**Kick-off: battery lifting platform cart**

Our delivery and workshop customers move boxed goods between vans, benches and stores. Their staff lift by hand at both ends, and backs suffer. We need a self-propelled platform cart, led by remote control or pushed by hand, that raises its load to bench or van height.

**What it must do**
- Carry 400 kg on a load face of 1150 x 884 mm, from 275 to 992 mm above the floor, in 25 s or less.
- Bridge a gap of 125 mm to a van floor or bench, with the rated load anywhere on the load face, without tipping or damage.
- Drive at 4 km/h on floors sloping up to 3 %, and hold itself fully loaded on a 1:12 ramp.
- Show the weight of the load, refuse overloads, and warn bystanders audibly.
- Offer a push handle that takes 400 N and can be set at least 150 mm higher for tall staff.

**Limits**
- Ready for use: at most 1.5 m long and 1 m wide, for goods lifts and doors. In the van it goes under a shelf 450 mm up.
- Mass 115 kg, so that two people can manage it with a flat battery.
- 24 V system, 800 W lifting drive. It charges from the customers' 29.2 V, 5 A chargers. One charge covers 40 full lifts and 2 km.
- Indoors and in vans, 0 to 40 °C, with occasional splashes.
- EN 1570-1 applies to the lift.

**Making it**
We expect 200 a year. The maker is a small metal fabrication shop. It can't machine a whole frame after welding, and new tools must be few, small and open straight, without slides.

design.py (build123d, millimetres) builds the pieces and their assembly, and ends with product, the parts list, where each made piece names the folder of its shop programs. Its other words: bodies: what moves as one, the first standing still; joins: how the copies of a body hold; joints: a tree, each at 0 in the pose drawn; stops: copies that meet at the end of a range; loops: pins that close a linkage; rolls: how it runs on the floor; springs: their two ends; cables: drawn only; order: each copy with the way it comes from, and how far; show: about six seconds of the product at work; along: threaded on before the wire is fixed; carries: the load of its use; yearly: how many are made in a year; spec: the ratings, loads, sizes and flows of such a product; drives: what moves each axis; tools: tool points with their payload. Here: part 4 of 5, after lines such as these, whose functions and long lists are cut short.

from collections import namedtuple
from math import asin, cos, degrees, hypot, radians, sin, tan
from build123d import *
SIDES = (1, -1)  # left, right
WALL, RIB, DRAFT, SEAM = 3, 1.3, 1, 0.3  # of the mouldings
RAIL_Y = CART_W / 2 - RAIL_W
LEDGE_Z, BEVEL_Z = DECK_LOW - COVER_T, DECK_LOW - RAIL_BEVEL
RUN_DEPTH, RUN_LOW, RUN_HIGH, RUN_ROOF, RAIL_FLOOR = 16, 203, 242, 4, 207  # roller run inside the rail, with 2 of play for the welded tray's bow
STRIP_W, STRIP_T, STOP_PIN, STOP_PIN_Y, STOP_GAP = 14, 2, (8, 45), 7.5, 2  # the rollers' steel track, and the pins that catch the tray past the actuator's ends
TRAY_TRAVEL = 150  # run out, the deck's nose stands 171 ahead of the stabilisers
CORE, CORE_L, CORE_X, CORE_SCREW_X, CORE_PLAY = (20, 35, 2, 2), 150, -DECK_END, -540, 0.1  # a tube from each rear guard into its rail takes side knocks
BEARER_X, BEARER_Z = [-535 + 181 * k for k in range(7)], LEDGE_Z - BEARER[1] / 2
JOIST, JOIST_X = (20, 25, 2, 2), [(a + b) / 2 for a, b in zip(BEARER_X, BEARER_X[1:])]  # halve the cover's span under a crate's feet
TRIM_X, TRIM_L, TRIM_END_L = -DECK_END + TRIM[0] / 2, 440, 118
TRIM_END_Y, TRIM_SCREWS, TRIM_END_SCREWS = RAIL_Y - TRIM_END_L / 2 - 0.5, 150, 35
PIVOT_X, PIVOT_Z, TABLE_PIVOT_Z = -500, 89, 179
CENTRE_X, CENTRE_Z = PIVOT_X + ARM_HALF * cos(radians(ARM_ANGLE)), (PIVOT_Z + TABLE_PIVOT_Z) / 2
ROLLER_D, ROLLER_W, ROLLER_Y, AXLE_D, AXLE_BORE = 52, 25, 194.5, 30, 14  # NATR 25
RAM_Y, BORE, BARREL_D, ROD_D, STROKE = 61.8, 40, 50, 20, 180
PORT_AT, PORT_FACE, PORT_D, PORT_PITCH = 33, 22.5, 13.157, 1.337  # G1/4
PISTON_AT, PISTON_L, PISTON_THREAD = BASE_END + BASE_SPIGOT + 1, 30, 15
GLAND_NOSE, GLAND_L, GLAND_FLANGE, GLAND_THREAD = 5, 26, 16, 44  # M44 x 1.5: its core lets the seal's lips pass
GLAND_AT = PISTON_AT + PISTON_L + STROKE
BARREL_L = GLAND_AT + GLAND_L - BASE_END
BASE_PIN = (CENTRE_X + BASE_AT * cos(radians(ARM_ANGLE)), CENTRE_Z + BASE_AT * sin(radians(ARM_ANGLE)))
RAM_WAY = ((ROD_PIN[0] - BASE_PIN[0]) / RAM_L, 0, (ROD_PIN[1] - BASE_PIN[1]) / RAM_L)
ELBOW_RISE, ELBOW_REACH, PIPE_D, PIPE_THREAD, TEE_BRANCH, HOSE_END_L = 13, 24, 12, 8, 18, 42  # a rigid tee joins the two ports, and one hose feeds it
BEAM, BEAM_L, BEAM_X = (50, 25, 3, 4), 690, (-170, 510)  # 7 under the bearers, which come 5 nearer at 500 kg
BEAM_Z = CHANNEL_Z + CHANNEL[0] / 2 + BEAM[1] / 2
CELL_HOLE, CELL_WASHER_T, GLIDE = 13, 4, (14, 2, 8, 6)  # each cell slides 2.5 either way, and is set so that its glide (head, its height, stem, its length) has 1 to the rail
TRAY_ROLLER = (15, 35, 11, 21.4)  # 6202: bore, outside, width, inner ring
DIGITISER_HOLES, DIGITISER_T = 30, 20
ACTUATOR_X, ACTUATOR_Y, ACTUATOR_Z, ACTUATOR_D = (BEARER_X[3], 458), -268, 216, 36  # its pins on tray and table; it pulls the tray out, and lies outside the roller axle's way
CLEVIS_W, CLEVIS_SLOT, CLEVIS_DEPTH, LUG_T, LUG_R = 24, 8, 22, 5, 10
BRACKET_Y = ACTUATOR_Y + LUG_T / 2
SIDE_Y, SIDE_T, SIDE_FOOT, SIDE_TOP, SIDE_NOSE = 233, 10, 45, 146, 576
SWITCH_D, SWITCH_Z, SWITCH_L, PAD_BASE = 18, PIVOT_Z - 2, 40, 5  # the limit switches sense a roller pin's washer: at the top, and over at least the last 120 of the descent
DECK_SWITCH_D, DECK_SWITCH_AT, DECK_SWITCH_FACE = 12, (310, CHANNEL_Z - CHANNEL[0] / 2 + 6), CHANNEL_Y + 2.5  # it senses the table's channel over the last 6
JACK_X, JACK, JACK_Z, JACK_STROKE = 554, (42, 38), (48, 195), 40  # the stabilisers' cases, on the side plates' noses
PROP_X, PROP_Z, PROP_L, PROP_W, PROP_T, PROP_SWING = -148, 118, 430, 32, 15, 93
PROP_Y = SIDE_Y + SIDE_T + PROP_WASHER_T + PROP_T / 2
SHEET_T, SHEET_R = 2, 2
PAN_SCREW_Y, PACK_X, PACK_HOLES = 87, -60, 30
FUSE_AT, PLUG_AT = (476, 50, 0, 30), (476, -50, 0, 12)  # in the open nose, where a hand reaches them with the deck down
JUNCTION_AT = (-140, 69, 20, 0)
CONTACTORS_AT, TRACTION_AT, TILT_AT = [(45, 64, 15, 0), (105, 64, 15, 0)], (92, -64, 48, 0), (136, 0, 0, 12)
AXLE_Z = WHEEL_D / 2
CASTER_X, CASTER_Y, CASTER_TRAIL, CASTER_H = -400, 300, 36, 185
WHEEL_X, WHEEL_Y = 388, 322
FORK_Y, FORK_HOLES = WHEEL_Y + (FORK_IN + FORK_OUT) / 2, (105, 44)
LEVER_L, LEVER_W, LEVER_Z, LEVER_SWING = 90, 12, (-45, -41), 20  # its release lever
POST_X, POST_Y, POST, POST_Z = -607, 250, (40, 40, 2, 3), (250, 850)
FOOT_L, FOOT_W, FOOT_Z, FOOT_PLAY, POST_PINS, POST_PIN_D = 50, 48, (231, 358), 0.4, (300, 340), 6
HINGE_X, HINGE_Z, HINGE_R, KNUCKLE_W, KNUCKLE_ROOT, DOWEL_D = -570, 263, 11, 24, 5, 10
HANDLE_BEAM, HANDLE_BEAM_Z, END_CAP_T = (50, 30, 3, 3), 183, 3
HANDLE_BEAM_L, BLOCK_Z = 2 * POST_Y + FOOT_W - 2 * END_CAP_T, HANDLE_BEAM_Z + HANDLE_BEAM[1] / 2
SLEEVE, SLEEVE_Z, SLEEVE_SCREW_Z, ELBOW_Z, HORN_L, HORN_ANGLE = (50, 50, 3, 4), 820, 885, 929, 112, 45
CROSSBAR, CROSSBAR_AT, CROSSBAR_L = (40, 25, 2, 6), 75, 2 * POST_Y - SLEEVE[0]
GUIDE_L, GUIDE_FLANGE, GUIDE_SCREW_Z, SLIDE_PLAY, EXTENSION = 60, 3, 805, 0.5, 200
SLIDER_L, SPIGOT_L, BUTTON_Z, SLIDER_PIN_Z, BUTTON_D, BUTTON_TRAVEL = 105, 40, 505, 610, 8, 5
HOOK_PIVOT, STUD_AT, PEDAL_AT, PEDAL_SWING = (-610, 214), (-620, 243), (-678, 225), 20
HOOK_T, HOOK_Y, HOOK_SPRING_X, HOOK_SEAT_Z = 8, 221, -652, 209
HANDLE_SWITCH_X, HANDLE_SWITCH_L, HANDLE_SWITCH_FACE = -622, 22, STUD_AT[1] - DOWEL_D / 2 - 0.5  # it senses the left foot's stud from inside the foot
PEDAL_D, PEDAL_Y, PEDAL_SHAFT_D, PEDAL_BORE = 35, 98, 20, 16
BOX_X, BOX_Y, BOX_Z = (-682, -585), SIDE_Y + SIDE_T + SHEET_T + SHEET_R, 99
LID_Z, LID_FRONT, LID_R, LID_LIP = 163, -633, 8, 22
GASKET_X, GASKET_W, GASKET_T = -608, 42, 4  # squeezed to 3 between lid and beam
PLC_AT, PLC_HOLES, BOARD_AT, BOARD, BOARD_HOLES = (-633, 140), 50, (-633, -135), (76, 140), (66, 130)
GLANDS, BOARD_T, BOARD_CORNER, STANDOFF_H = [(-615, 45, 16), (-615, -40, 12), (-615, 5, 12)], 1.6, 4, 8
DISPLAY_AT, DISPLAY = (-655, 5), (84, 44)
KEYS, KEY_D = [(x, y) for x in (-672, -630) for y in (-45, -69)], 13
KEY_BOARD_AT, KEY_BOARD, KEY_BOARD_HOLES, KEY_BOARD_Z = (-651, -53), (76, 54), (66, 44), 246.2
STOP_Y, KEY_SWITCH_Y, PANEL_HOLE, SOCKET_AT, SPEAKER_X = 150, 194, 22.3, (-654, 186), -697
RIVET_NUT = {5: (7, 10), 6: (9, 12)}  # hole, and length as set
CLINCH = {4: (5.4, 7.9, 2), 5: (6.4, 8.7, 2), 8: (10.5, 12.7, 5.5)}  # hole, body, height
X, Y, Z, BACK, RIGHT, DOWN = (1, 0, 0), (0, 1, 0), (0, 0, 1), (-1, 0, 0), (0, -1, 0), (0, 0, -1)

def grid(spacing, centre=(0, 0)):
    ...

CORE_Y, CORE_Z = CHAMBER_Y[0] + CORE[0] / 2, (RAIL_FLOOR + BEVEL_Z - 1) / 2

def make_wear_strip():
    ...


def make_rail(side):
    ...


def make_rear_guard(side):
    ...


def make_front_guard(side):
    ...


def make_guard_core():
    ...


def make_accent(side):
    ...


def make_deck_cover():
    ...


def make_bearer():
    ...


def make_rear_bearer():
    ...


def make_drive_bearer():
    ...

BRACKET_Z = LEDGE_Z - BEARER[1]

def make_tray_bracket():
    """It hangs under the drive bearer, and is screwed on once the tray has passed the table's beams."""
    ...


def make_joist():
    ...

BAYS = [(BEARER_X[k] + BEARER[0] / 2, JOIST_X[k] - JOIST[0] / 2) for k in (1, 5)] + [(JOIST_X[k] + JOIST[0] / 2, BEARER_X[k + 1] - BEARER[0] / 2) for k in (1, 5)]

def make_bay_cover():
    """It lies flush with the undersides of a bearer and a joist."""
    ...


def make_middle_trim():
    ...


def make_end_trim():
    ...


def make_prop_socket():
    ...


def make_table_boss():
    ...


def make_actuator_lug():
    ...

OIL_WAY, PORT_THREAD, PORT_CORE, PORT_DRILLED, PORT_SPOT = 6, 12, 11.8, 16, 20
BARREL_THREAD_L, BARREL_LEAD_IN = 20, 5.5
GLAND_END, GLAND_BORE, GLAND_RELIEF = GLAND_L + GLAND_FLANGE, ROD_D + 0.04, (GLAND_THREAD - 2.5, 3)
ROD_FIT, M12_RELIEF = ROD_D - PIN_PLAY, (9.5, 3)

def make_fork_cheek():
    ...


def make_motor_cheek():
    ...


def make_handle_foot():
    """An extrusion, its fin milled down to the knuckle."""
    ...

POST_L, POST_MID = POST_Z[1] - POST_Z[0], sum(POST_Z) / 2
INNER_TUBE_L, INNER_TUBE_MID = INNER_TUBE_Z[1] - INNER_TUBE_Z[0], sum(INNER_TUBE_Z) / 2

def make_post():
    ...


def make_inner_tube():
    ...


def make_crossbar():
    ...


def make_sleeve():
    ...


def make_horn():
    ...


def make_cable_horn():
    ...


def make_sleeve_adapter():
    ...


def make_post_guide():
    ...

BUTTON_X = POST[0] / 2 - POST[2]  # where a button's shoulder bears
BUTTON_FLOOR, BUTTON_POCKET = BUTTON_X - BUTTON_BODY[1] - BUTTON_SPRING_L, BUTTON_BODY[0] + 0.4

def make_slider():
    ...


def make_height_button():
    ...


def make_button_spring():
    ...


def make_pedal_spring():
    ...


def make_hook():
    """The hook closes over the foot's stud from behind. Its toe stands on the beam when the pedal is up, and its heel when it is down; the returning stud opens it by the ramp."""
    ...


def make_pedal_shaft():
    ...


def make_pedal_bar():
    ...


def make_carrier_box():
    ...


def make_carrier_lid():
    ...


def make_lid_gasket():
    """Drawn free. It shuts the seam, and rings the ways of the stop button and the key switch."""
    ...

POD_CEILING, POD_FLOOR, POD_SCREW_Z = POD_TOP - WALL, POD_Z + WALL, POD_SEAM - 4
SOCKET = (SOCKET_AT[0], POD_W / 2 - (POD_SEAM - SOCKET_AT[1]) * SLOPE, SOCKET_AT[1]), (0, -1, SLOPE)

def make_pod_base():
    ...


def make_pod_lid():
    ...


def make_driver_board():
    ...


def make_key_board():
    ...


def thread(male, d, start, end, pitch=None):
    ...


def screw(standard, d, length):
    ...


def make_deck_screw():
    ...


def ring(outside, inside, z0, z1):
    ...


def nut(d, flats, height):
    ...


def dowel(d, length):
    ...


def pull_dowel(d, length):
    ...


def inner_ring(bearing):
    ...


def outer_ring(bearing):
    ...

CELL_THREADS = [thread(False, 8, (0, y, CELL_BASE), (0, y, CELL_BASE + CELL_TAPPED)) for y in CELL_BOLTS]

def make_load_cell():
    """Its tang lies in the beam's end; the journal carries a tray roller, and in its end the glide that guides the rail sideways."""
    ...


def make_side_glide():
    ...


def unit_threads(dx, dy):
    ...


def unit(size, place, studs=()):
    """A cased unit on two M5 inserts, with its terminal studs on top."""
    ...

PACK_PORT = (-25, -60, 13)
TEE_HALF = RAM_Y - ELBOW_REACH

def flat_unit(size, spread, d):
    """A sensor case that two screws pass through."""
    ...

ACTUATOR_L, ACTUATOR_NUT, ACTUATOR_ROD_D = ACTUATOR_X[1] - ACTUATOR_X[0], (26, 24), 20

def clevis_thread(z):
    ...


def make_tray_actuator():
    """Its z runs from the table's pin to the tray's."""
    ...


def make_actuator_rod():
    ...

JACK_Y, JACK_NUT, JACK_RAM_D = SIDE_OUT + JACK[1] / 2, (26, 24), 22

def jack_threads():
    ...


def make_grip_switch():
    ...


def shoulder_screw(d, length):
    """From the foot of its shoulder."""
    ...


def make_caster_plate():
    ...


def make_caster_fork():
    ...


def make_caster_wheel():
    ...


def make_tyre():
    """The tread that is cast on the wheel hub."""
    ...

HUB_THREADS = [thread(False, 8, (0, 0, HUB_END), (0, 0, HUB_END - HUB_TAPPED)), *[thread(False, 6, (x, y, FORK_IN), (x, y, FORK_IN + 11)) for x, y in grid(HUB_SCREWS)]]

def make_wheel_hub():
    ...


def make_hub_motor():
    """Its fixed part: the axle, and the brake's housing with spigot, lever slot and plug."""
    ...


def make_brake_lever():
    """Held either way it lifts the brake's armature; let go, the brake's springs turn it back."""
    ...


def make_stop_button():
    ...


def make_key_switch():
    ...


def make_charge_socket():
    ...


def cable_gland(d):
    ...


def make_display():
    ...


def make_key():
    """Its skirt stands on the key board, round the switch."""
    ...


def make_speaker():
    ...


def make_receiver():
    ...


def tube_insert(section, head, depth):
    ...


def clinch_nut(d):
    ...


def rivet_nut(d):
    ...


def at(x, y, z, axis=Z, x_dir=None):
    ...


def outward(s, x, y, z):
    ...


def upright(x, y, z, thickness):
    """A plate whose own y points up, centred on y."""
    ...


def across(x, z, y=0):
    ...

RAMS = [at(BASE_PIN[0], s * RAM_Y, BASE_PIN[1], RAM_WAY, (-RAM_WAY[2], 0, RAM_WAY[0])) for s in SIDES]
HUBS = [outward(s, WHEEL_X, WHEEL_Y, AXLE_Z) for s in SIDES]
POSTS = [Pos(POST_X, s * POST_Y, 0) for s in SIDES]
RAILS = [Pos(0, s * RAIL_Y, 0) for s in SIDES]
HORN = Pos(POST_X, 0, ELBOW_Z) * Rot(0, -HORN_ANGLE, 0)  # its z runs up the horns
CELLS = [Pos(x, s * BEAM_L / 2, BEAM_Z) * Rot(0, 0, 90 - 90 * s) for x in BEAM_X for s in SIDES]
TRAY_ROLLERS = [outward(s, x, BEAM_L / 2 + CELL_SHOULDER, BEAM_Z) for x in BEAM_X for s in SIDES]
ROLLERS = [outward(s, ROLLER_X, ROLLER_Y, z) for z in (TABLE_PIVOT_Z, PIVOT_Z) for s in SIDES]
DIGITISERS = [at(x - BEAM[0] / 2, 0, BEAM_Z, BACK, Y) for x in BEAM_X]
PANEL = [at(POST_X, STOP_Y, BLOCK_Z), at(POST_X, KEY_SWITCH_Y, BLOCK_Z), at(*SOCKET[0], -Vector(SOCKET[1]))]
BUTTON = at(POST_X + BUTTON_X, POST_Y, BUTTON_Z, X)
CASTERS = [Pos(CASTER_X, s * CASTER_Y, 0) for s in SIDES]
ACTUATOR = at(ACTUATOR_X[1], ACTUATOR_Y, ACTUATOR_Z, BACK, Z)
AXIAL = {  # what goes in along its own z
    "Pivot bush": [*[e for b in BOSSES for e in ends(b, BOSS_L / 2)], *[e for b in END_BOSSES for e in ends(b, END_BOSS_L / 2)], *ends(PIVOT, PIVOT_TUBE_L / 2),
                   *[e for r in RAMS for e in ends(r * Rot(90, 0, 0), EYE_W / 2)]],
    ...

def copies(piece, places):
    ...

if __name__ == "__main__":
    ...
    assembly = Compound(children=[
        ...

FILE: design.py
        at(BEAM_X[0], PROP_Y, BEAM_Z - BEAM[1] / 2, DOWN, Y) * make_prop_socket(),  # Prop socket-1
        *copies(make_table_boss(), [outward(s, PIVOT_X, ROLLER_Y, TABLE_PIVOT_Z) for s in SIDES]),  # Table boss
        *copies(rivet_nut(5), AXIAL["Beam nut"]),  # Beam nut
        *copies(make_load_cell(), CELLS),  # Load cell
        *copies(ring(23, 8.4, 0, CELL_WASHER_T), AXIAL["Cell washer"]),  # Cell washer
        *copies(screw("ISO7380", 8, 20), AXIAL["Cell screw"]),  # Cell screw
        *copies(make_side_glide(), AXIAL["Side glide"]),  # Side glide
        *copies(inner_ring(TRAY_ROLLER), TRAY_ROLLERS),  # Tray roller race
        *copies(outer_ring(TRAY_ROLLER), TRAY_ROLLERS),  # Tray roller
        *copies(flat_unit((74, 24, DIGITISER_T), DIGITISER_HOLES, 5.5), DIGITISERS),  # Digitiser
        *copies(screw("ISO7380", 5, 30), AXIAL["Digitiser screw"]),  # Digitiser screw
        upright(ACTUATOR_X[1], ACTUATOR_Y, ACTUATOR_Z, LUG_T) * make_actuator_lug(),  # Actuator lug-1
        ACTUATOR * make_tray_actuator(),  # Tray actuator-1
        ACTUATOR * make_actuator_rod(),  # Actuator rod-1
        *copies(shoulder_screw(DOWEL_D, (CLEVIS_W + CLEVIS_SLOT) / 2), AXIAL["Actuator pin"]),  # Actuator pin
        at(ACTUATOR_X[0], BRACKET_Y, BRACKET_Z, DOWN, X) * make_tray_bracket(),  # Tray bracket-1
        *copies(screw("ISO4762", 5, 14), AXIAL["Bracket screw"]),  # Bracket screw
        RAILS[0] * make_rail(1),  # Left rail-1
        RAILS[1] * make_rail(-1),  # Right rail-1
        *copies(make_wear_strip(), [Pos(0, s * (RAIL_Y + RUN_DEPTH / 2), RUN_HIGH - STRIP_T) for s in SIDES]),  # Wear strip
        across(BEARER_X[0], BEARER_Z) * make_rear_bearer(),  # Rear bearer-1

        *copies(make_bearer(), [across(x, BEARER_Z) for x in BEARER_X[1:] if x != ACTUATOR_X[0]]),  # Bearer
        across(ACTUATOR_X[0], BEARER_Z) * make_drive_bearer(),  # Drive bearer-1
        *copies(make_joist(), [across(x, BEARER_Z) for x in JOIST_X]),  # Joist
        *copies(make_bay_cover(), [across(sum(bay) / 2, BRACKET_Z) for bay in BAYS]),  # Bay cover
        Pos(0, 0, LEDGE_Z) * make_deck_cover(),  # Deck cover-1
        *copies(make_deck_screw(), AXIAL["Deck screw"]),  # Deck screw
        across(TRIM_X, BEARER_Z) * make_middle_trim(),  # Middle trim-1
        *copies(make_end_trim(), [across(TRIM_X, BEARER_Z, s * TRIM_END_Y) for s in SIDES]),  # End trim
        *copies(screw("TAPPING", 4.2, 9.5), AXIAL["Trim screw"]),  # Trim screw
        RAILS[0] * make_rear_guard(1),  # Left rear guard-1
        RAILS[1] * make_rear_guard(-1),  # Right rear guard-1
        *copies(make_guard_core(), [Pos(CORE_X, s * (RAIL_Y + CORE_Y), CORE_Z) for s in SIDES]),  # Guard core
        *copies(screw("TAPPING", 4.2, 9.5), AXIAL["Core screw"]),  # Core screw
        RAILS[0] * make_front_guard(1),  # Left front guard-1
        RAILS[1] * make_front_guard(-1),  # Right front guard-1
        *copies(screw("ISO4762", 5, 10), AXIAL["Guard screw"]),  # Guard screw
        *copies(pull_dowel(*STOP_PIN), AXIAL["Stop pin"]),  # Stop pin
        RAILS[0] * make_accent(1),  # Left accent-1
        RAILS[1] * make_accent(-1),  # Right accent-1
        *copies(make_caster_plate(), CASTERS),  # Caster plate
        *copies(make_caster_fork(), CASTERS),  # Caster fork
        *copies(make_caster_wheel(), [outward(s, CASTER_X - CASTER_TRAIL, CASTER_Y, AXLE_Z) for s in SIDES]),  # Caster wheel
        *copies(screw("ISO4762", 10, 20), AXIAL["Caster bolt"]),  # Caster bolt
        *copies(make_fork_cheek(), [Pos(WHEEL_X, s * FORK_Y, AXLE_Z) * Rot(0, 0, 90 + 90 * s) for s in SIDES]),  # Fork cheek
        *copies(make_motor_cheek(), [Pos(WHEEL_X, s * FORK_Y, AXLE_Z) * Rot(0, 0, 90 - 90 * s) for s in SIDES]),  # Motor cheek
        *copies(clinch_nut(8), AXIAL["Fork nut"]),  # Fork nut
        *copies(screw("ISO4762", 8, 25), AXIAL["Fork bolt"]),  # Fork bolt
        *copies(make_hub_motor(), HUBS),  # Hub motor
        *copies(make_brake_lever(), HUBS),  # Brake lever
        *copies(make_wheel_hub(), HUBS),  # Wheel hub
        *copies(make_tyre(), HUBS),  # Tyre
        *copies(screw("ISO7380", 6, 12), AXIAL["Motor screw"]),  # Motor screw
        *copies(ring(16, 8.4, 0, 1.6), AXIAL["Axle washer"]),  # Axle washer
        *copies(screw("ISO7380", 8, 12), AXIAL["Axle screw"]),  # Axle screw
        Pos(0, 0, BOX_Z) * make_carrier_box(),  # Carrier box-1
        Pos(0, 0, LID_Z) * make_carrier_lid(),  # Carrier lid-1
        Pos(GASKET_X, 0, BLOCK_Z - HANDLE_BEAM[1] - GASKET_T) * make_lid_gasket(),  # Lid gasket-1
        *copies(screw("ISO7380", 5, 10), AXIAL["Carrier screw"]),  # Carrier screw
        *copies(clinch_nut(5), AXIAL["Clinch nut"]),  # Clinch nut
        Pos(*PLC_AT, BOX_Z + SHEET_T) * unit((80, 126, 40), (0, PLC_HOLES)),  # PLC-1
        Pos(*BOARD_AT, BOX_Z + STANDOFF_H) * make_driver_board(),  # Driver board-1
        *copies(ring(4.2, 3, 0, STANDOFF_H), [Pos(x, y, BOX_Z) for x, y in grid(BOARD_HOLES, BOARD_AT)]),  # Standoff
        *copies(screw("ISO7045", 3, 6), AXIAL["Board screw"]),  # Board screw
        *copies(cable_gland(16), AXIAL["Trunk gland"]),  # Trunk gland
        *copies(cable_gland(12), AXIAL["Cable gland"]),  # Cable gland
        *copies(nut(16, 24, 8), AXIAL["Trunk gland nut"]),  # Trunk gland nut
        *copies(nut(12, 18, 6), AXIAL["Gland nut"]),  # Gland nut
        PANEL[0] * make_stop_button(),  # Stop button-1
        PANEL[1] * make_key_switch(),  # Key switch-1
        PANEL[2] * make_charge_socket(),  # Charge socket-1
        *copies(ring(29, 22, 0, 6), AXIAL["Panel nut"]),  # Panel nut
        Location() * make_pod_base(),  # Pod base-1
        Location() * make_pod_lid(),  # Pod lid-1
        *copies(screw("TAPPING", 4.2, 13), AXIAL["Pod screw"]),  # Pod screw
        *copies(screw("TAPPING", 4.2, 16), AXIAL["Pod lid screw"]),  # Pod lid screw
        Pos(*DISPLAY_AT, POD_CEILING) * make_display(),  # Display-1
        *copies(make_key(), [Pos(x, y, POD_CEILING) for x, y in KEYS]),  # Key
        Pos(*KEY_BOARD_AT, KEY_BOARD_Z) * make_key_board(),  # Key board-1
        *copies(screw("TAPPING", 2.9, 9.5), AXIAL["Key board screw"]),  # Key board screw
        Pos(SPEAKER_X, 0, POD_FLOOR) * make_speaker(),  # Speaker-1
        Pos(POST_X, 0, BLOCK_Z + WALL) * make_receiver(),  # Receiver-1
        outward(1, PEDAL_AT[0], 0, PEDAL_AT[1]) * make_pedal_shaft(),  # Pedal shaft-1
        *copies(make_pedal_bar(), [outward(s, PEDAL_AT[0], PEDAL_Y + 0.1, PEDAL_AT[1]) for s in SIDES]),  # Pedal bar
        *copies(make_hook(), [upright(HOOK_PIVOT[0], s * HOOK_Y, HOOK_PIVOT[1], HOOK_T) for s in SIDES]),  # Hook
        *copies(screw("ISO7380", 8, 20), AXIAL["Pedal screw"]),  # Pedal screw
        *copies(make_pedal_spring(), AXIAL["Spring peg"]),  # Pedal spring
        *copies(screw("ISO4762", 5, 8), AXIAL["Spring peg"]),  # Spring peg
        *copies(dowel(DOWEL_D, 55), AXIAL["Latch dowel"]),  # Latch dowel
        *copies(dowel(DOWEL_D, 45), AXIAL["Hinge pin"]),  # Hinge pin
        *copies(make_handle_foot(), POSTS),  # Handle foot
        *copies(make_post(), [p * at(0, 0, POST_MID, BACK, Z) for p in POSTS]),  # Post
        *copies(dowel(POST_PIN_D, FOOT_L), AXIAL["Post pin"]),  # Post pin
        *copies(make_post_guide(), POSTS),  # Post guide
        *copies(clinch_nut(4), AXIAL["Guide nut"]),  # Guide nut
        *copies(screw("ISO7380", 4, 6), AXIAL["Guide screw"]),  # Guide screw
        *copies(make_inner_tube(), [p * at(0, 0, INNER_TUBE_MID, BACK, Z) for p in POSTS]),  # Inner tube
        *copies(make_slider(), POSTS),  # Slider
        *copies(dowel(5, 30), AXIAL["Slider pin"]),  # Slider pin
        BUTTON * make_height_button(),  # Height button-1
        BUTTON * Pos(0, 0, BUTTON_FLOOR - BUTTON_X) * make_button_spring(),  # Button spring-1
        *copies(make_sleeve(), [p * at(0, 0, ELBOW_Z, BACK, Z) for p in POSTS]),  # Sleeve
        *copies(make_sleeve_adapter(), POSTS),  # Sleeve adapter
        HORN * at(0, POST_Y, 0, BACK, DOWN) * make_cable_horn(),  # Cable horn-1
        HORN * at(0, -POST_Y, 0, BACK, DOWN) * make_horn(),  # Horn-1
        *copies(tube_insert(SLEEVE, 5, 14), AXIAL["Horn cap"]),  # Horn cap
        HORN * at(0, 0, CROSSBAR_AT, X, Y) * make_crossbar(),  # Crossbar-1
        HORN * at(-CROSSBAR[1] / 2, 0, CROSSBAR_AT, BACK, Y) * make_grip_switch(),  # Grip switch-1
        *copies(screw("ISO10642", 5, 50), AXIAL["Sleeve screw"]),  # Sleeve screw
    ])


# ======== The product
def n(name, *numbers):
    """Copies of a piece: those numbers, or all that AXIAL places."""
    return [f"{name}-{k}" for k in numbers or range(1, len(AXIAL[name]) + 1)]


def upto(first, last):
    return range(first, last + 1)


def pair(*names):
    return [c for name in names for c in n(name, 1, 2)]


def one(k, *names):
    return [f"{name}-{k}" for name in names]


def put(what, way=None, travel=60, **more):
    step = {"put": [what] if isinstance(what, str) else what, **more}
    return {**step, "from": list(way), "travel": travel} if way else step


def fit(name, *numbers, travel=30):
    """Steps that bring these copies in along their own axes; those that come the same way go in together."""
    ways = {}
    for copy in n(name, *numbers):
        axis = AXIAL[name][int(copy.rpartition("-")[2]) - 1].z_axis.direction
        ways.setdefault(tuple(round(v, 4) + 0.0 for v in axis), []).append(copy)
    return [put(some, way, travel) for way, some in ways.items()]


def capped(*numbers):
    return [*fit("End washer", *numbers, travel=20), *fit("Pin screw", *numbers, travel=35)]


def from_sides(name, travel=60, first=1):
    return [put(f"{name}-{first + k}", (0, s, 0), travel) for k, s in enumerate(SIDES)]


def group(name, *steps):
    return {"group": name, "steps": list(steps)}


def made(name, material, finish, **more):
    return name, {"folder": name.lower().replace(" ", "_"), "material": material, "finish": finish, **more}


def bought(name, what, finish=None, material=None, grams=None, **more):
    return name, {k: v for k, v in {"bought": what, "finish": finish, "material": material, "grams": grams, **more}.items() if v}


AL, AL_SHEET, AL_PROFILE, S355, CRMO = "aluminium 6061-T6", "aluminium 5052-H32", "aluminium 6063-T6", "structural steel S355", "alloy steel 42CrMo4"
GRAPHITE, BLACK, ORANGE, SILVER, ZINC = "#55585a paint", "#2e3032 paint", "#f4501e paint", "aluminium", "zinc steel"
GRAPHITE_PLASTIC, CHARCOAL_PLASTIC, BLACK_CASE = "#55585a plastic", "#343638 plastic", "black plastic"
GLAND_THREADS = (GLAND_NOSE + 2, GLAND_L - GLAND_RELIEF[1])
NATR, CASTER = "needle track roller NATR 25 PP, 25 x 52 x 25", "plate caster 150 x 50, polyurethane, 300 kg, ball swivel, 6204 wheel bearings"
HUB_MOTOR = ("geared hub motor 150 x 50, brushless 24 V 250 W, 5:1 planetary, 300 kg, cast polyurethane tread, Hall sensors, "
             "spring brake 5 N m with self-returning release lever and its switch, keyed plug")
TRAY_DRIVE = "linear actuator 24 V 36 W, 500 N, 150 mm stroke, 20 mm/s, self-locking to 1500 N, with end switches, position sensor and CAN driver"
JACK_DRIVE = "linear actuator with floor foot 24 V 18 W, 300 N, 40 mm stroke, 20 mm/s, self-locking to 5000 N, with end switches, floor detection and CAN driver"

PIECES = dict([
    *[made(name, AL_SHEET, GRAPHITE) for name in ("Side plate", "Beam cap", "Carrier box", "Carrier lid", "Belly pan")],
    *[made(name, AL, GRAPHITE) for name in ("Cross member", "Duct member", "Rear beam", "Handle beam", "Pivot lug", "Caster mount", "Caster gusset", "Pad post", "Fork mount", "Hinge block")],
    *[made(name, AL_PROFILE, GRAPHITE) for name in ("Left rail", "Right rail", "Bearer", "Rear bearer", "Drive bearer", "Joist")],
    *[made(name, AL_PROFILE, SILVER) for name in ("Middle trim", "End trim", "Post", "Inner tube", "Handle foot", "Sleeve adapter", "Tray bracket")],
    *[made(name, AL_PROFILE, BLACK) for name in ("Sleeve", "Horn", "Cable horn", "Crossbar", "Guard core")], made("Deck cover", "PP", "#7c7e80 plastic"),
    made("Bay cover", AL_SHEET, SILVER), made("Lid gasket", "foam", "black rubber"),
    *[made(name, AL_SHEET, ORANGE) for name in ("Left accent", "Right accent")], made("Pedal bar", AL, ORANGE),
    *[made(name, "PA6-GF30", GRAPHITE_PLASTIC) for name in ("Left rear guard", "Right rear guard", "Left front guard", "Right front guard")],
    *[made(name, "PC-ABS", GRAPHITE_PLASTIC) for name in ("Pod base", "Pod lid")], *[made(name, "acetal (POM)", CHARCOAL_PLASTIC) for name in ("Post guide", "Slider")],
    *[made(name, S355, BLACK) for name in ("Inner arm", "Outer arm", "Arm boss", "End boss", "Pivot tube", "Arm tie", "Base lug", "Cross lug", "Roller axle",
                                           "Table channel", "Right table channel", "Table beam", "Table boss", "Prop socket", "Actuator lug", "Cylinder base", "Rod eye")],
    *[made(name, S355, ZINC) for name in ("Track", "Centre spacer", "End washer", "Fork cheek", "Motor cheek")],
    *[made(name, AL, SILVER) for name in ("Service prop", "Pedal shaft")], made("Wear strip", "stainless spring steel 301", "stainless steel"),
    *[made(name, CRMO, "steel") for name in ("Centre pin", "Roller pin", "Pivot shaft", "Base shaft", "Cross shaft")],
    made("Barrel", S355, BLACK, threads=[thread(False, GLAND_THREAD, (0, 0, BARREL_L), (0, 0, BARREL_L - BARREL_THREAD_L), 1.5)]),
    made("Gland", AL, SILVER, threads=[thread(True, GLAND_THREAD, (0, 0, GLAND_THREADS[0]), (0, 0, GLAND_THREADS[1]), 1.5)]),
    made("Piston", "cast iron", "steel", threads=[thread(False, 12, (0, 0, PISTON_L), (0, 0, PISTON_L - PISTON_THREAD - 3))]),
    made("Rod", S355, "chrome", threads=[thread(True, 12, (0, 0, -PISTON_THREAD), (0, 0, -M12_RELIEF[1]))]),
    made("Hook", S355, "blackened steel"), made("Seal retainer", CRMO, "steel"),
    made("Height button", "stainless steel 303", "stainless steel"), made("Button spring", "spring steel", "steel"), made("Pedal spring", "spring steel", "blackened steel"),
    made("Driver board", "FR4", "green plastic"), made("Key board", "FR4", "green plastic"),
    *[bought(name, size) for name, size in {
        "Track washer": "ISO7089 M5", "Track screw": "ISO7380 M5x16", "Pad screw": "ISO4762 M5x10", "Prop stop": "ISO4762 M8x10", "Unit screw": "ISO7380 M5x10", "Pack screw": "ISO7380 M8x16",
        "Pan screw": "ISO4762 M6x14", "Battery screw": "ISO4762 M6x20", "Pin screw": "ISO10642 M6x16", "Sensor screw": "ISO4762 M4x20", "Cell screw": "ISO7380 M8x20",
        "Digitiser screw": "ISO7380 M5x30", "Bracket screw": "ISO4762 M5x14", "Trim screw": "TAPPING 4.2x9.5", "Core screw": "TAPPING 4.2x9.5", "Guard screw": "ISO4762 M5x10",
        "Caster bolt": "ISO4762 M10x20", "Fork bolt": "ISO4762 M8x25", "Motor screw": "ISO7380 M6x12", "Stabiliser screw": "ISO7380 M6x20", "Prop washer": "ISO7089 M16",
        "Axle washer": "ISO7089 M8", "Carrier screw": "ISO7380 M5x10", "Clinch nut": "CLINCH M5", "Standoff": "STANDOFF M3x8", "Board screw": "ISO7045 M3x6",
        "Trunk gland": "GLAND M16", "Cable gland": "GLAND M12", "Trunk gland nut": "ISO4035 M16x1.5", "Gland nut": "ISO4035 M12x1.5", "Pod screw": "TAPPING 4.2x13",
        "Pod lid screw": "TAPPING 4.2x16", "Key board screw": "TAPPING 2.9x9.5", "Pedal screw": "ISO7380 M8x20", "Spring peg": "ISO4762 M5x8", "Latch dowel": "ISO2338 10x55",
        "Hinge pin": "ISO2338 10x45", "Slider pin": "ISO2338 5x30", "Post pin": "ISO2338 6x50", "Guide nut": "CLINCH M4", "Guide screw": "ISO7380 M4x6",
        "Tray roller race": "BEARING 6202", "Tray roller": "BEARING 6202"}.items()],
    bought("Axle screw", "ISO7380 M8x12", "blackened steel"), bought("Sleeve screw", "ISO10642 M5x50", "blackened steel"),
    bought("Circlip", "circlip DIN 471 25 x 1.2", "blackened steel", "spring steel", 1.9, flexible=True),
    bought("Shim pack", "shim rings DIN 988 25 x 35, of 0.2, 0.5 and 1 mm, made up to suit", "steel", "steel DC01", 7.4),
    bought("Cell washer", "hardened clamping washer DIN 6340 M8, 23 x 4", "blackened steel", "steel C45", 11), bought("Side glide", "push-in glide 14 x 2, 8 mm stem", "white plastic", "acetal (POM)", 0.8),
    bought("Fork nut", "steel clinch nut M8", ZINC, "cold-heading steel C10C", 3.5, threads=[thread(False, 8, (0, 0, -0.9), (0, 0, CLINCH[8][2]))]),
    bought("Arm cap", "ribbed insert for 50 x 30 x 4 tube", BLACK_CASE, "HDPE", 6),
    bought("Grommet", "grommet for a 26 mm hole in 2 to 3 mm sheet, 22 mm bore", "black rubber", "rubber EPDM", 1.6),
    bought("Cable tie", "cable tie 200 x 4.8", BLACK_CASE, "PA6", 1, flexible=True),
    *[bought(name, f"steel rivet nut M{d}, small countersunk head", ZINC, "steel DC01", grams, threads=[thread(False, d, (0, 0, 1 - d), (0, 0, -RIVET_NUT[d][1]))])
      for name, d, grams in (("Beam nut", 5, 1.6), ("Floor nut", 6, 3.5))],
    bought("Stop pin", "hardened pull dowel ISO 8735 8 x 45", "steel", "bearing steel 100Cr6", 16),
    bought("Deck screw", "flange-head screw for plastics 3 x 8, 10 mm head", ZINC, "cold-heading steel C10C", 1.2, threads=[thread(True, 3, (0, 0, 0), (0, 0, -8), -1.3)]),
    bought("Horn cap", "ribbed insert for 50 x 50 x 3 tube", CHARCOAL_PLASTIC, "HDPE", 16),
    bought("Pivot bush", "flanged PTFE-lined bush 25 x 28 x 16.5", "bronze", "phosphor bronze", 19),
    bought("Eye bush", "flanged PTFE-lined bush 40 x 44 x 16", "bronze", "phosphor bronze", 46),
    bought("Roller race", NATR, "steel", "bearing steel 100Cr6", 80), bought("Track roller", NATR, "steel", "bearing steel 100Cr6", 210),
    bought("Rest pad", "polyurethane buffer 26 x 24, 90 Shore A, with steel insert", "black rubber", "TPU", 18),
    bought("Prop bolt", "shoulder screw ISO 7379 16 x 20, M12", "blackened steel", CRMO, 84, threads=[thread(True, 12, (0, 0, 0), (0, 0, -18))]),
    bought("Prop spring", "wave spring washer 17 x 24 x 0.8, 2.6 high when free, 600 N at 2", "blackened steel", "spring steel", 1.5, flexible=True),
    bought("Actuator pin", "shoulder screw ISO 7379 10 x 16, M8", "blackened steel", CRMO, 25, threads=[thread(True, 8, (0, 0, 0), (0, 0, -13))]),
    bought("Wiper", "rod wiper 20 x 28 x 5, polyurethane", "blue plastic", "TPU", 2),
    bought("Piston seal", "piston U-cup seal 40 x 30 x 6.4, fabric-reinforced nitrile, 250 bar", "black rubber", "rubber NBR", 4),
    bought("Port elbow", "G1/4 swivel elbow with hose-burst valve, 350 bar", ZINC, S355, 60,
           threads=[thread(True, PORT_D, (0, 0, 0), (0, 0, -10), PORT_PITCH), thread(False, PIPE_D, (0, ELBOW_REACH, ELBOW_RISE), (0, ELBOW_REACH - PIPE_THREAD - 1, ELBOW_RISE), 1.5)]),
    bought("Pipe tee", "hydraulic tee, G1/4 branch, with two 12 mm pipe stubs and swivel ends M12 x 1.5, 315 bar", ZINC, S355, 150,
           threads=[thread(False, PORT_D, (0, 0, TEE_BRANCH), (0, 0, TEE_BRANCH - PORT_THREAD), PORT_PITCH),
                    *[thread(True, PIPE_D, (0, s * TEE_HALF, 0), (0, s * (TEE_HALF + PIPE_THREAD), 0), 1.5) for s in SIDES]]),
    bought("Hose end", "swaged hose end DN5, straight, G1/4 swivel, 350 bar", ZINC, S355, 55, threads=[thread(True, PORT_D, (0, 0, 0), (0, 0, -10), PORT_PITCH)]),
    bought("Breather", "sintered breather plug M5, flush", "brass", "brass C360", 0.5, threads=[thread(True, 5, (0, 0, -0.3), (0, 0, -4))]),
    bought("Battery", "LiFePO4 battery 24 V 22 Ah, 8 cells in series, with 50 A protection board and thermistor", "#24466e plastic", "ABS", 5300),
    bought("Power pack", "hydraulic power pack 24 V 800 W: 0.5 cc gear pump, 0.7 l tank, relief 160 bar, check, lowering and flow valves, pressure sensor", SILVER, AL, 5600,
           threads=[thread(False, 8, (0, s * PACK_HOLES, 0), (0, s * PACK_HOLES, 16)) for s in SIDES]
           + [thread(False, PORT_D, PACK_PORT, (PACK_PORT[0] + PORT_THREAD, *PACK_PORT[1:]), PORT_PITCH)]),
    bought("Battery plug", "two-pole battery connector 80 A, with pull handle and panel socket", "red plastic", "PC V0", 90, threads=unit_threads(*PLUG_AT[2:])),
    bought("Junction box", "sealed junction box, 24 ways", "grey plastic", "PC V0", 90, threads=unit_threads(*JUNCTION_AT[2:])),
    bought("Main fuse", "blade fuse block 32 V with front lid and minus bus bar: main fuse 60 A, control fuse 5 A, charge fuse 7.5 A", BLACK_CASE, "PBT-GF30 V0", 110, threads=unit_threads(*FUSE_AT[2:])),
    bought("Contactor", "DC contactor 80 A, coil 24 V 6 W", BLACK_CASE, "PBT-GF30 V0", 230, threads=unit_threads(*CONTACTORS_AT[0][2:])),
    bought("Traction driver", "dual brushless motor driver 24 V, 2 x 25 A, CAN, with brake outputs and a wired creep-speed input", SILVER, AL, 480, threads=unit_threads(*TRACTION_AT[2:])),
    bought("Tilt sensor", "two-axis tilt sensor 24 V, CAN", BLACK_CASE, "PBT-GF30", 40, threads=unit_threads(*TILT_AT[2:])),
    bought("PLC", "mobile PLC 24 V 4 W, 14 inputs, 10 outputs, CAN and terminated RS-485 ports", "grey plastic", "PC-ABS V0", 300, threads=unit_threads(0, PLC_HOLES)),
    bought("Angle sensor", "arm angle sensor 24 V, 0 to 90 degrees", BLACK_CASE, "PBT-GF30", 35),
    bought("Limit switch", "inductive proximity switch M18 x 1, 24 V, flush, 12 mm range", "chrome", "brass C360", 45, threads=[thread(True, SWITCH_D, (0, 0, 0), (0, 0, -SIDE_T), 1)]),
    bought("Deck switch", "inductive proximity switch M12 x 1, 24 V, flush, 4 mm range", "chrome", "brass C360", 25, threads=[thread(True, DECK_SWITCH_D, (0, 0, 0), (0, 0, -SIDE_T), 1)]),
    bought("Handle switch", "inductive proximity switch M8 x 1, 24 V, flush, 2 mm range", "chrome", "brass C360", 8, threads=[thread(True, 8, (0, 0, -1), (0, 0, -HANDLE_SWITCH_L), 1)]),
    bought("Load cell", "shear-beam load cell 500 kg with 15 mm roller journal", "steel", CRMO, 620, threads=CELL_THREADS),
    bought("Digitiser", "two-channel load cell digitiser 24 V, CAN", BLACK_CASE, "PBT-GF30", 50),
    bought("Tray actuator", TRAY_DRIVE, SILVER, AL, 680, threads=clevis_thread(0)),
    bought("Actuator rod", TRAY_DRIVE, "stainless steel", "stainless steel 304", 220, threads=clevis_thread(ACTUATOR_L)),
    bought("Stabiliser", JACK_DRIVE, SILVER, AL, 520, threads=jack_threads()), bought("Stabiliser foot", JACK_DRIVE, "stainless steel", "stainless steel 304", 190),
    bought("Grip switch", "self-adhesive ribbon switch 400 x 14 x 4, normally open, 24 V 1 A, with coiled lead", "#8a8c8e plastic", "PVC", 35),
    bought("Caster plate", CASTER, ZINC, "steel DC01", 750), bought("Caster fork", CASTER, ZINC, "steel DC01", 700), bought("Caster wheel", CASTER, "#38393a plastic", "PA6", 800),
    bought("Hub motor", HUB_MOTOR, BLACK, "steel C45", 1900, threads=HUB_THREADS), bought("Brake lever", HUB_MOTOR, ZINC, "steel DC01", 90),
    bought("Wheel hub", HUB_MOTOR, BLACK, AL, 1100), bought("Tyre", HUB_MOTOR, "#38393a plastic", "TPU", 330),
    bought("Stop button", "emergency stop button 22 mm, 40 mm head, 2 NC, 24 V 6 A", "#d81e3c plastic", "PC V0", 45, threads=[thread(True, 22, (0, 0, -1), (0, 0, -14), 1)]),
    bought("Key switch", "key switch 22 mm, 24 V 6 A", "chrome", "zinc", 60, threads=[thread(True, 22, (0, 0, -1), (0, 0, -14), 1)]),
    bought("Charge socket", "charge socket 22 mm, 3 poles, 29.2 V 5 A", BLACK_CASE, "PBT-GF30 V0", 15, threads=[thread(True, 22, (0, 0, -1), (0, 0, -14), 1)]),
    bought("Panel nut", "ring nut M22 x 1", BLACK_CASE, "PA6-GF30", 3, threads=[thread(False, 22, (0, 0, 0), (0, 0, 6), 1)]),
    bought("Display", "LCD module 84 x 44, amber backlight, 5 V 0.3 W, I2C", "#e0a878 plastic", "PC", 40),
    bought("Key", "silicone key cap 13 mm", "#f2f2f0 plastic", "silicone", 1),
    bought("Speaker", "speaker 34 mm, 8 ohm 2 W, with voice module", BLACK_CASE, "ABS", 20),
    bought("Receiver", "radio and ultra-wideband receiver 5 V 0.5 W, in a set with its hand-held remote with hold-to-run keys and a stop key", BLACK_CASE, "ABS", 15),
])

HANDS = list(zip((1, 2), SIDES, ("left", "right")))
CROSS_TUBES = ["Drive bearer-1", *n("Bearer", *upto(1, len(BEARER_X) - 2)), *n("Joist", *upto(1, len(JOIST_X)))]
CHANNELS, HORNS = one(1, "Table channel", "Right table channel"), one(1, "Cable horn", "Horn")
BODIES = {
    "chassis": ["Side plate-1", *pair("Hub motor")],
    "inner arms": [*pair("Inner arm", "Arm cap", "Base lug", "Centre pin", "Centre spacer", "Cable tie", "Roller race", "Sensor screw"), *n("Arm boss", *upto(1, 4)), *n("Pivot bush", *upto(1, 8), 21, 22),
                   *one(1, "Pivot tube", "Roller axle", "Base shaft", "Angle sensor"), *n("End washer", *upto(1, 4)), *n("Pin screw", *upto(1, 4)), *n("Shim pack", *upto(1, 8)), *n("Circlip", *upto(1, 4))],
    "outer arms": [*pair("Outer arm", "Roller pin", "Cross lug"), *n("Arm boss", 5, 6), *n("End boss", *upto(1, 4)), *n("Pivot bush", *upto(9, 20)),
                   *one(1, "Arm tie", "Cross shaft"), *n("Roller race", 3, 4), *n("Arm cap", 3, 4), *n("Cable tie", 3, 4),
                   *n("End washer", *upto(5, 8), 13), *n("Pin screw", *upto(5, 8), 13), *n("Shim pack", *upto(9, 12))],
    "table": [*CHANNELS, *pair("Table beam", "Table boss", "Digitiser"), "Prop socket-1", *n("Roller pin", 3, 4), *n("End washer", *upto(9, 12)), *n("Pin screw", *upto(9, 12)), *n("Shim pack", *upto(13, 16)),
              *n("Load cell", *upto(1, 4)), *n("Tray roller race", *upto(1, 4)), *n("Cell washer"), *n("Cell screw"), *n("Side glide"), *n("Beam nut", *upto(1, 4)), *n("Digitiser screw"),
              "Actuator lug-1", "Tray actuator-1", "Actuator pin-2"],
    "barrels": [*pair("Cylinder base", "Barrel", "Gland", "Wiper", "Port elbow", "Breather"), *n("Pivot bush", *upto(23, 26)), "Pipe tee-1", "Hose end-1"],
    "tray": [*one(1, "Left rail", "Right rail", "Rear bearer", "Deck cover", "Middle trim", "Left rear guard", "Right rear guard", "Left front guard", "Right front guard",
                  "Left accent", "Right accent"), *CROSS_TUBES, *pair("End trim", "Wear strip", "Guard core", "Core screw"), *n("Bay cover", *upto(1, 4)), *n("Deck screw"), *n("Trim screw"), *n("Guard screw"), *n("Stop pin"),
             *one(1, "Tray bracket", "Actuator rod", "Actuator pin"), *n("Bracket screw"), *n("Beam nut", 5, 6)],
    "prop": ["Service prop-1"],
    "pedal": ["Pedal shaft-1", *pair("Pedal bar", "Hook", "Pedal screw")],
    "handle": [*pair("Handle foot", "Post", "Post guide", "Guide nut", "Guide screw"), *n("Post pin"), *n("Latch dowel", 3, 4)],
    "button": ["Height button-1"],
    "grip": ["Crossbar-1", "Grip switch-1", "Button spring-1", *HORNS, *pair("Sleeve", "Horn cap", "Sleeve adapter", "Sleeve screw", "Inner tube", "Slider", "Slider pin")],
    **{f"track roller {k}": n("Track roller", k) for k in upto(1, 4)},
    **{f"tray roller {k}": n("Tray roller", k) for k in upto(1, 4)},
}
for k, s, hand in HANDS:
    BODIES |= {
        f"{hand} rod": [*one(k, "Piston", "Piston seal", "Seal retainer", "Rod", "Rod eye"), *n("Eye bush", 2 * k - 1, 2 * k)],
        f"{hand} caster": one(k, "Caster fork"),
        f"{hand} rear wheel": one(k, "Caster wheel"),
        f"{hand} front wheel": one(k, "Wheel hub", "Tyre"),
        f"{hand} brake lever": one(k, "Brake lever"),
        f"{hand} foot": one(k, "Stabiliser foot")}


def joined(kind, piece, others):
    return [[piece, other, kind] for other in others]


JOINS = [  # welds are TIG fillets on the aluminium and MAG fillets on the steel; all metric threads get thread locker
    *joined("weld", "Arm tie-1", pair("Outer arm")), *joined("weld", "Pivot tube-1", pair("Inner arm", "Base lug")), *joined("weld", "Roller axle-1", pair("Inner arm")),
    *joined("weld", "Rear beam-1", pair("Pivot lug")), *joined("weld", "Handle beam-1", pair("Beam cap", "Hinge block")),
    *[j for k, boss in enumerate([*n("Arm boss", *upto(1, 6)), *n("End boss", *upto(1, 4))], 1) for j in joined("press", boss, n("Pivot bush", 2 * k - 1, 2 * k))],
    *joined("press", "Pivot tube-1", n("Pivot bush", 21, 22)),
    *[j for k in upto(1, 4) for j in joined("press", f"Load cell-{k}", one(k, "Tray roller race", "Side glide"))],
    ["Table beam-2", "Actuator lug-1", "weld"], ["Table beam-1", "Prop socket-1", "weld"],
    *[j for k, shaft in enumerate(one(1, "Base shaft", "Roller axle", "Pivot shaft"), 1) for j in joined("clamp", shaft, n("Circlip", 2 * k - 1, 2 * k))],
    *[j for k, (bearer, joist) in enumerate(((1, 2), (4, 6), (2, 2), (5, 6)), 1) for j in joined("glue", f"Bay cover-{k}", [f"Bearer-{bearer}", f"Joist-{joist}"])],
    ["Handle beam-1", "Lid gasket-1", "glue"], ["Crossbar-1", "Grip switch-1", "glue"],
    *joined("press", "Carrier lid-1", n("Clinch nut")), *joined("press", "Carrier box-1", n("Standoff", *upto(1, 4))),  # they clinch into the sheet
    *[j for k, member in enumerate(("Cross member-1", "Duct member-1", "Cross member-2"), 1) for j in joined("crimp", member, n("Floor nut", 2 * k - 1, 2 * k))],
    *joined("crimp", "Table beam-1", pair("Beam nut")), *joined("crimp", "Table beam-2", n("Beam nut", 3, 4)),
    *joined("crimp", "Drive bearer-1", n("Beam nut", 5, 6)),  # rivet nuts are set by a fold
    *joined("tie", "Inner arm-2", pair("Cable tie")), *joined("tie", "Outer arm-2", n("Cable tie", 3, 4)),
    ["Pod lid-1", "Display-1", "glue"], *joined("glue", "Pod base-1", ["Speaker-1", "Receiver-1"])]
for k, s, hand in HANDS:
    both = (2 * k - 1, 2 * k)
    JOINS += [
        *joined("weld", f"Side plate-{k}", [*pair("Cross member"), *one(1, "Duct member", "Rear beam", "Handle beam"), *one(k, "Caster mount", "Fork mount", "Hinge block", "Pad post"),
                                            *n("Caster gusset", *both)]),
        *joined("weld", f"Caster mount-{k}", n("Caster gusset", *both)), ["Cross member-1", f"Pad post-{k}", "weld"],
        *joined("weld", f"Inner arm-{k}", n("Arm boss", *both)), [*one(k, "Inner arm", "Arm cap"), "press"], [f"Outer arm-{k}", f"Arm cap-{k + 2}", "press"],
        *joined("weld", f"Outer arm-{k}", [f"Arm boss-{k + 4}", *n("End boss", k, k + 2), f"Cross lug-{k}"]),
        *joined("weld", CHANNELS[k - 1], [*pair("Table beam"), f"Table boss-{k}"]),
        *joined("weld", f"{hand.title()} rail-1", ["Rear bearer-1", *CROSS_TUBES]),
        *joined("glue", f"{hand.title()} rail-1", [f"{hand.title()} accent-1", f"Wear strip-{k}"]), *joined("press", f"{hand.title()} rail-1", n("Stop pin", k, k + 2)),
        [*one(k, "Cylinder base", "Barrel"), "weld"], [*one(k, "Rod", "Rod eye"), "weld"], [*one(k, "Gland", "Wiper"), "press"], [*one(k, "Piston", "Seal retainer"), "press"],
        *joined("press", f"Cylinder base-{k}", n("Pivot bush", 21 + 2 * k, 22 + 2 * k)), *joined("press", f"Rod eye-{k}", n("Eye bush", *both)),
        *[[f"{'Motor' if (y > 0) != (s > 0) else 'Fork'} cheek-{k}", f"Fork nut-{4 * k - 3 + j}", "press"] for j, (x, y) in enumerate(grid(FORK_HOLES))],  # they clinch
        *joined("press", f"Hinge block-{k}", one(k, "Hinge pin", "Latch dowel")), *joined("press", f"Handle foot-{k}", [f"Latch dowel-{k + 2}", *n("Post pin", *both)]),
        [*one(k, "Post", "Guide nut"), "press"],  # it clinches into the wall
        [*one(k, "Inner tube", "Slider pin"), "press"], *joined("weld", HORNS[k - 1], ["Crossbar-1", f"Sleeve-{k}"]), [HORNS[k - 1], f"Horn cap-{k}", "press"]]


def joint(name, kind, on, moves, where, axis=Y, **more):
    return {"name": name, "type": kind, "on": on, "moves": moves, "at": list(where), "axis": list(axis), **more}

JOINTS = [
    joint("lower pivot", "hinge", "chassis", "inner arms", (PIVOT_X, 0, PIVOT_Z), RIGHT),
    joint("centre pivot", "hinge", "inner arms", "outer arms", (CENTRE_X, 0, CENTRE_Z)),
    joint("upper pivot", "hinge", "outer arms", "table", (PIVOT_X, 0, TABLE_PIVOT_Z), RIGHT),
    joint("cylinder pivot", "hinge", "inner arms", "barrels", (BASE_PIN[0], RAM_Y, BASE_PIN[1])),
    joint("tray push", "slide", "table", "tray", (BEAM_X[0], RAIL_Y, BEAM_Z), X, range=[0, TRAY_TRAVEL]),
    joint("service prop", "hinge", "chassis", "prop", (PROP_X, PROP_Y, PROP_Z), RIGHT, range=[0, PROP_SWING], after={"lift": STROKE}, holds_by=["Prop spring-1", "Service prop-1"]),
    joint("pedal", "hinge", "chassis", "pedal", (HOOK_PIVOT[0], 0, HOOK_PIVOT[1]), RIGHT, range=[0, PEDAL_SWING]),
    joint("handle fold", "hinge", "chassis", "handle", (HINGE_X, 0, HINGE_Z), range=[0, 90], after={"pedal": PEDAL_SWING}, holds_by=["Hook-1", "Latch dowel-3"]),
    joint("handle extension", "slide", "handle", "grip", (POST_X, POST_Y, GUIDE_SCREW_Z), Z, range=[0, EXTENSION], after={"button": -BUTTON_TRAVEL}, holds_by=["Height button-1", "Post-1"]),
    joint("button", "slide", "grip", "button", BUTTON.position, X, range=[-BUTTON_TRAVEL, 0]),
    *[joint(f"track roller {k}", "hinge", "inner arms" if k < 3 else "outer arms", f"track roller {k}", (p * Pos(0, 0, ROLLER_W / 2)).position) for k, p in enumerate(ROLLERS, 1)],
    *[joint(f"tray roller {k}", "hinge", "table", f"tray roller {k}", (p * Pos(0, 0, TRAY_ROLLER[2] / 2)).position) for k, p in enumerate(TRAY_ROLLERS, 1)]]
for k, s, hand in HANDS:
    JOINTS += [
        joint("lift" if s > 0 else "right cylinder", "slide", "barrels", f"{hand} rod", (RAMS[k - 1] * Pos(0, 0, GLAND_AT)).position, RAM_WAY, **({"range": [0, STROKE]} if s > 0 else {})),
        joint(f"{hand} swivel", "hinge", "chassis", f"{hand} caster", (CASTER_X, s * CASTER_Y, 166), Z),
        joint(f"{hand} rear wheel", "hinge", f"{hand} caster", f"{hand} rear wheel", (CASTER_X - CASTER_TRAIL, s * CASTER_Y, AXLE_Z)),
        joint(f"{hand} front wheel", "hinge", "chassis", f"{hand} front wheel", (WHEEL_X, s * WHEEL_Y, AXLE_Z)),
        joint(f"{hand} brake release", "hinge", "chassis", f"{hand} brake lever", (WHEEL_X, s * (WHEEL_Y + sum(LEVER_Z) / 2), AXLE_Z), range=[-LEVER_SWING, LEVER_SWING], holds_by="hand"),
        joint(f"{hand} foot", "slide", "chassis", f"{hand} foot", (JACK_X, s * JACK_Y, JACK_Z[0]), DOWN, range=[0, JACK_STROKE])]


def cylinder_steps(k, hand):
    back = tuple(-v for v in RAM_WAY)
    return [group(f"{hand} piston", put(f"Piston-{k}"), put(f"Piston seal-{k}", back, 20), put(f"Seal retainer-{k}", back, 20)),
            group(f"{hand} gland", put(f"Gland-{k}"), put(f"Wiper-{k}", RAM_WAY, 15), *fit("Breather", k)),
            group(f"{hand} rod", put(f"Rod eye-{k}"), put(f"Rod-{k}", back, 30), *fit("Eye bush", 2 * k - 1, 2 * k), put(f"@{hand} gland", back, 260), put(f"@{hand} piston", back, 40)),
            group(f"{hand} cylinder", put(f"Cylinder base-{k}"), put(f"Barrel-{k}", RAM_WAY, 30), *fit("Pivot bush", 21 + 2 * k, 22 + 2 * k),
                  put(f"@{hand} rod", RAM_WAY, 260), *fit("Port elbow", k))]


def wheel_steps(k, s, hand):
    nuts = lambda cheek: [int(j[1].rpartition("-")[2]) for j in JOINS if j[0] == f"{cheek}-{k}"]
    return [*[group(f"{hand} {cheek.lower()}", put(f"{cheek}-{k}"), *fit("Fork nut", *nuts(cheek))) for cheek in ("Motor cheek", "Fork cheek")],
            group(f"{hand} drive wheel", put(one(k, "Hub motor", "Brake lever", "Wheel hub", "Tyre")), put(f"@{hand} motor cheek", (0, -s, 0)), *fit("Motor screw", *upto(4 * k - 3, 4 * k)),
                  put(f"@{hand} fork cheek", (0, s, 0)), *fit("Axle washer", k), *fit("Axle screw", k)),
            put(f"@{hand} drive wheel", DOWN, 170)]


UNDER_TRAY = [0, 0, -270]  # down between the right side plate and the rail
ORDER = [
    put("Side plate-1"), put("Rear beam-1", RIGHT), put("Side plate-2", RIGHT), put([*pair("Cross member"), "Duct member-1"], DOWN), put(pair("Pivot lug"), X),
    put("Handle beam-1", Z), *from_sides("Beam cap"), *from_sides("Caster mount"), put(n("Caster gusset", *upto(1, 4)), DOWN), put(pair("Pad post"), Z), *from_sides("Fork mount"),
    put(pair("Hinge block"), Z), *fit("Floor nut"), put(n("Rest pad", 5, 6), Z), *fit("Pad screw", 5, 6, travel=40),
    group("pan", put("Belly pan-1"), put([*one(1, "Power pack", "Battery plug", "Junction box", "Main fuse", "Traction driver", "Tilt sensor"), *pair("Contactor")], Z),
          *fit("Pack screw"), *fit("Hose end", 2), *fit("Unit screw", *upto(1, 14))),
    put("@pan", Z, 220), *fit("Pan screw"), *fit("Grommet", 1, 2), put("Battery-1", Z, 200), *fit("Battery screw"),
    group("inner frame", put("Pivot tube-1"), *from_sides("Base lug", 110), put("Inner arm-1", Y), put("Roller axle-1", RIGHT, 130), put("Inner arm-2", RIGHT, 130),
          put(n("Arm boss", 1, 2), Y), put(n("Arm boss", 3, 4), RIGHT), *fit("Pivot bush", *upto(1, 8), 21, 22), *fit("Arm cap", 1, 2), put("Angle sensor-1", Z), *fit("Sensor screw")),
    group("outer frame", put("Arm tie-1"), *from_sides("Outer arm"), *from_sides("Arm boss", first=5), put(n("End boss", 1, 3), Y), put(n("End boss", 2, 4), RIGHT), put(pair("Cross lug"), Z),
          *fit("Pivot bush", *upto(9, 20)), *fit("Arm cap", 3, 4)),
    *[step for k, s, hand in HANDS for step in cylinder_steps(k, hand)],
    group("cylinders", put("Pipe tee-1"), *fit("Hose end", 1), put("@left cylinder", Y, 30), put("@right cylinder", RIGHT, 30)),
    group("table", put("Table beam-1"), put(CHANNELS, DOWN), put("Table beam-2", Z), *from_sides("Table boss"), put("Prop socket-1", DOWN), put("Actuator lug-1", BACK), *fit("Beam nut", *upto(1, 4)),
          put(n("Load cell", 1, 3), Y, 90), put(n("Load cell", 2, 4), RIGHT, 90), *fit("Cell washer"), *fit("Cell screw"),
          *[put(one(k, "Tray roller", "Tray roller race"), (0, SIDES[(k - 1) % 2], 0), 25) for k in upto(1, 4)], *fit("Side glide"), put(pair("Digitiser"), BACK), *fit("Digitiser screw")),
    group("lift", put("@inner frame"), put("@cylinders", Z, 150), put(n("Shim pack", 2, 6), DOWN), put("Base shaft-1", Y, 320), *fit("Shim pack", 1, 5), *fit("Circlip", 1, 2),
          put("@outer frame", path=[[-120, 0, 0], [0, 0, 250]]), put(pair("Centre spacer"), Z), put(n("Shim pack", 3, 7), Z), *from_sides("Centre pin", 110), *fit("Shim pack", 4, 8, travel=20), *capped(*upto(1, 4)),
          put("Cross shaft-1", Y, 370), put("End washer-13", X, 30), *fit("Pin screw", 13),
          *from_sides("Roller pin", 90), *fit("Shim pack", *upto(9, 12), travel=35), *[put(one(k, "Track roller", "Roller race"), (0, SIDES[(k - 1) % 2], 0), 35) for k in upto(1, 4)],
          *fit("Circlip", 3, 4), *capped(*upto(5, 8)), put("@table", path=[[-80, 0, 0], [0, 0, 120]]), put(n("Shim pack", 13, 15), BACK), *from_sides("Roller pin", 100, 3),
          *fit("Shim pack", 14, 16, travel=20), *capped(*upto(9, 12))),
    put("@lift", Z, 300), put(n("Shim pack", 18, 20), DOWN), put("Pivot shaft-1", Y, 430), *fit("Shim pack", 17, 19), *fit("Circlip", 5, 6),
    *[step for k, s, hand in HANDS for step in (
        group(f"{hand} track", put(f"Track-{k}"), put(n("Rest pad", 2 * k - 1, 2 * k), Z), *fit("Pad screw", 2 * k - 1, 2 * k, travel=40)), put(f"@{hand} track", X, 540))],
    *[put(one(k, "Stabiliser", "Stabiliser foot"), X) for k in (1, 2)], *fit("Stabiliser screw"), *fit("Track washer"), *fit("Track screw"), *fit("Limit switch"), *fit("Deck switch", travel=20), *fit("Handle switch"), *fit("Prop stop"),
    group("prop", put("Prop bolt-1"), put("Prop spring-1", RIGHT, 45), put("Service prop-1", RIGHT, 45), put("Prop washer-1", RIGHT, 30)), put("@prop", Y, 45),
    *[step for k, s, hand in HANDS for step in wheel_steps(k, s, hand)], *fit("Fork bolt"),
    put(["Tray actuator-1", "Actuator rod-1"], Z), *fit("Actuator pin", 2, travel=40),
    *[put(one(k, "Caster plate", "Caster fork", "Caster wheel"), DOWN, 160) for k in (1, 2)], *fit("Caster bolt", travel=160),
    group("lid", put("Carrier lid-1"), *fit("Clinch nut"), *fit("Grommet", 3), *fit("Spring peg")), put("Lid gasket-1", DOWN, 30), put("@lid", BACK, 110), *fit("Carrier screw", 1, 2),
    group("pod lid", put("Pod lid-1"), put(["Display-1", *n("Key", *upto(1, 4))], DOWN, 35), put("Key board-1", DOWN, 30), *fit("Key board screw")),
    group("pod", put("Pod base-1"), put(["Receiver-1", "Speaker-1"], Z, 90), put("Charge socket-1", -Vector(SOCKET[1]), 35), *fit("Panel nut", 3, travel=25),
          put("@pod lid", Z), *fit("Pod lid screw", travel=95)),
    put("@pod", Z, 90), *fit("Pod screw", travel=75),
    put(["Stop button-1", "Key switch-1"], Z), *fit("Panel nut", 1, 2, travel=50),
    group("carrier", put("Carrier box-1"), put(n("Standoff", *upto(1, 4)), DOWN, 15), put("PLC-1", Z, 80), *fit("Unit screw", 15, 16), put("Driver board-1", Z, 80), *fit("Board screw"),
          *fit("Trunk gland"), *fit("Cable gland"), *fit("Trunk gland nut"), *fit("Gland nut")),
    put("@carrier", DOWN, 90), *fit("Carrier screw", 3, 4, 5, 6),
    put("Pedal shaft-1", Y, 330), *from_sides("Pedal bar", 130), put(pair("Pedal spring"), Z), put(pair("Hook"), Z, 90), *fit("Pedal screw"), *fit("Latch dowel", 1, 2, travel=65),
    *[group(f"{hand} post", put(f"Post-{k}"), *fit("Guide nut", k)) for k, s, hand in HANDS],
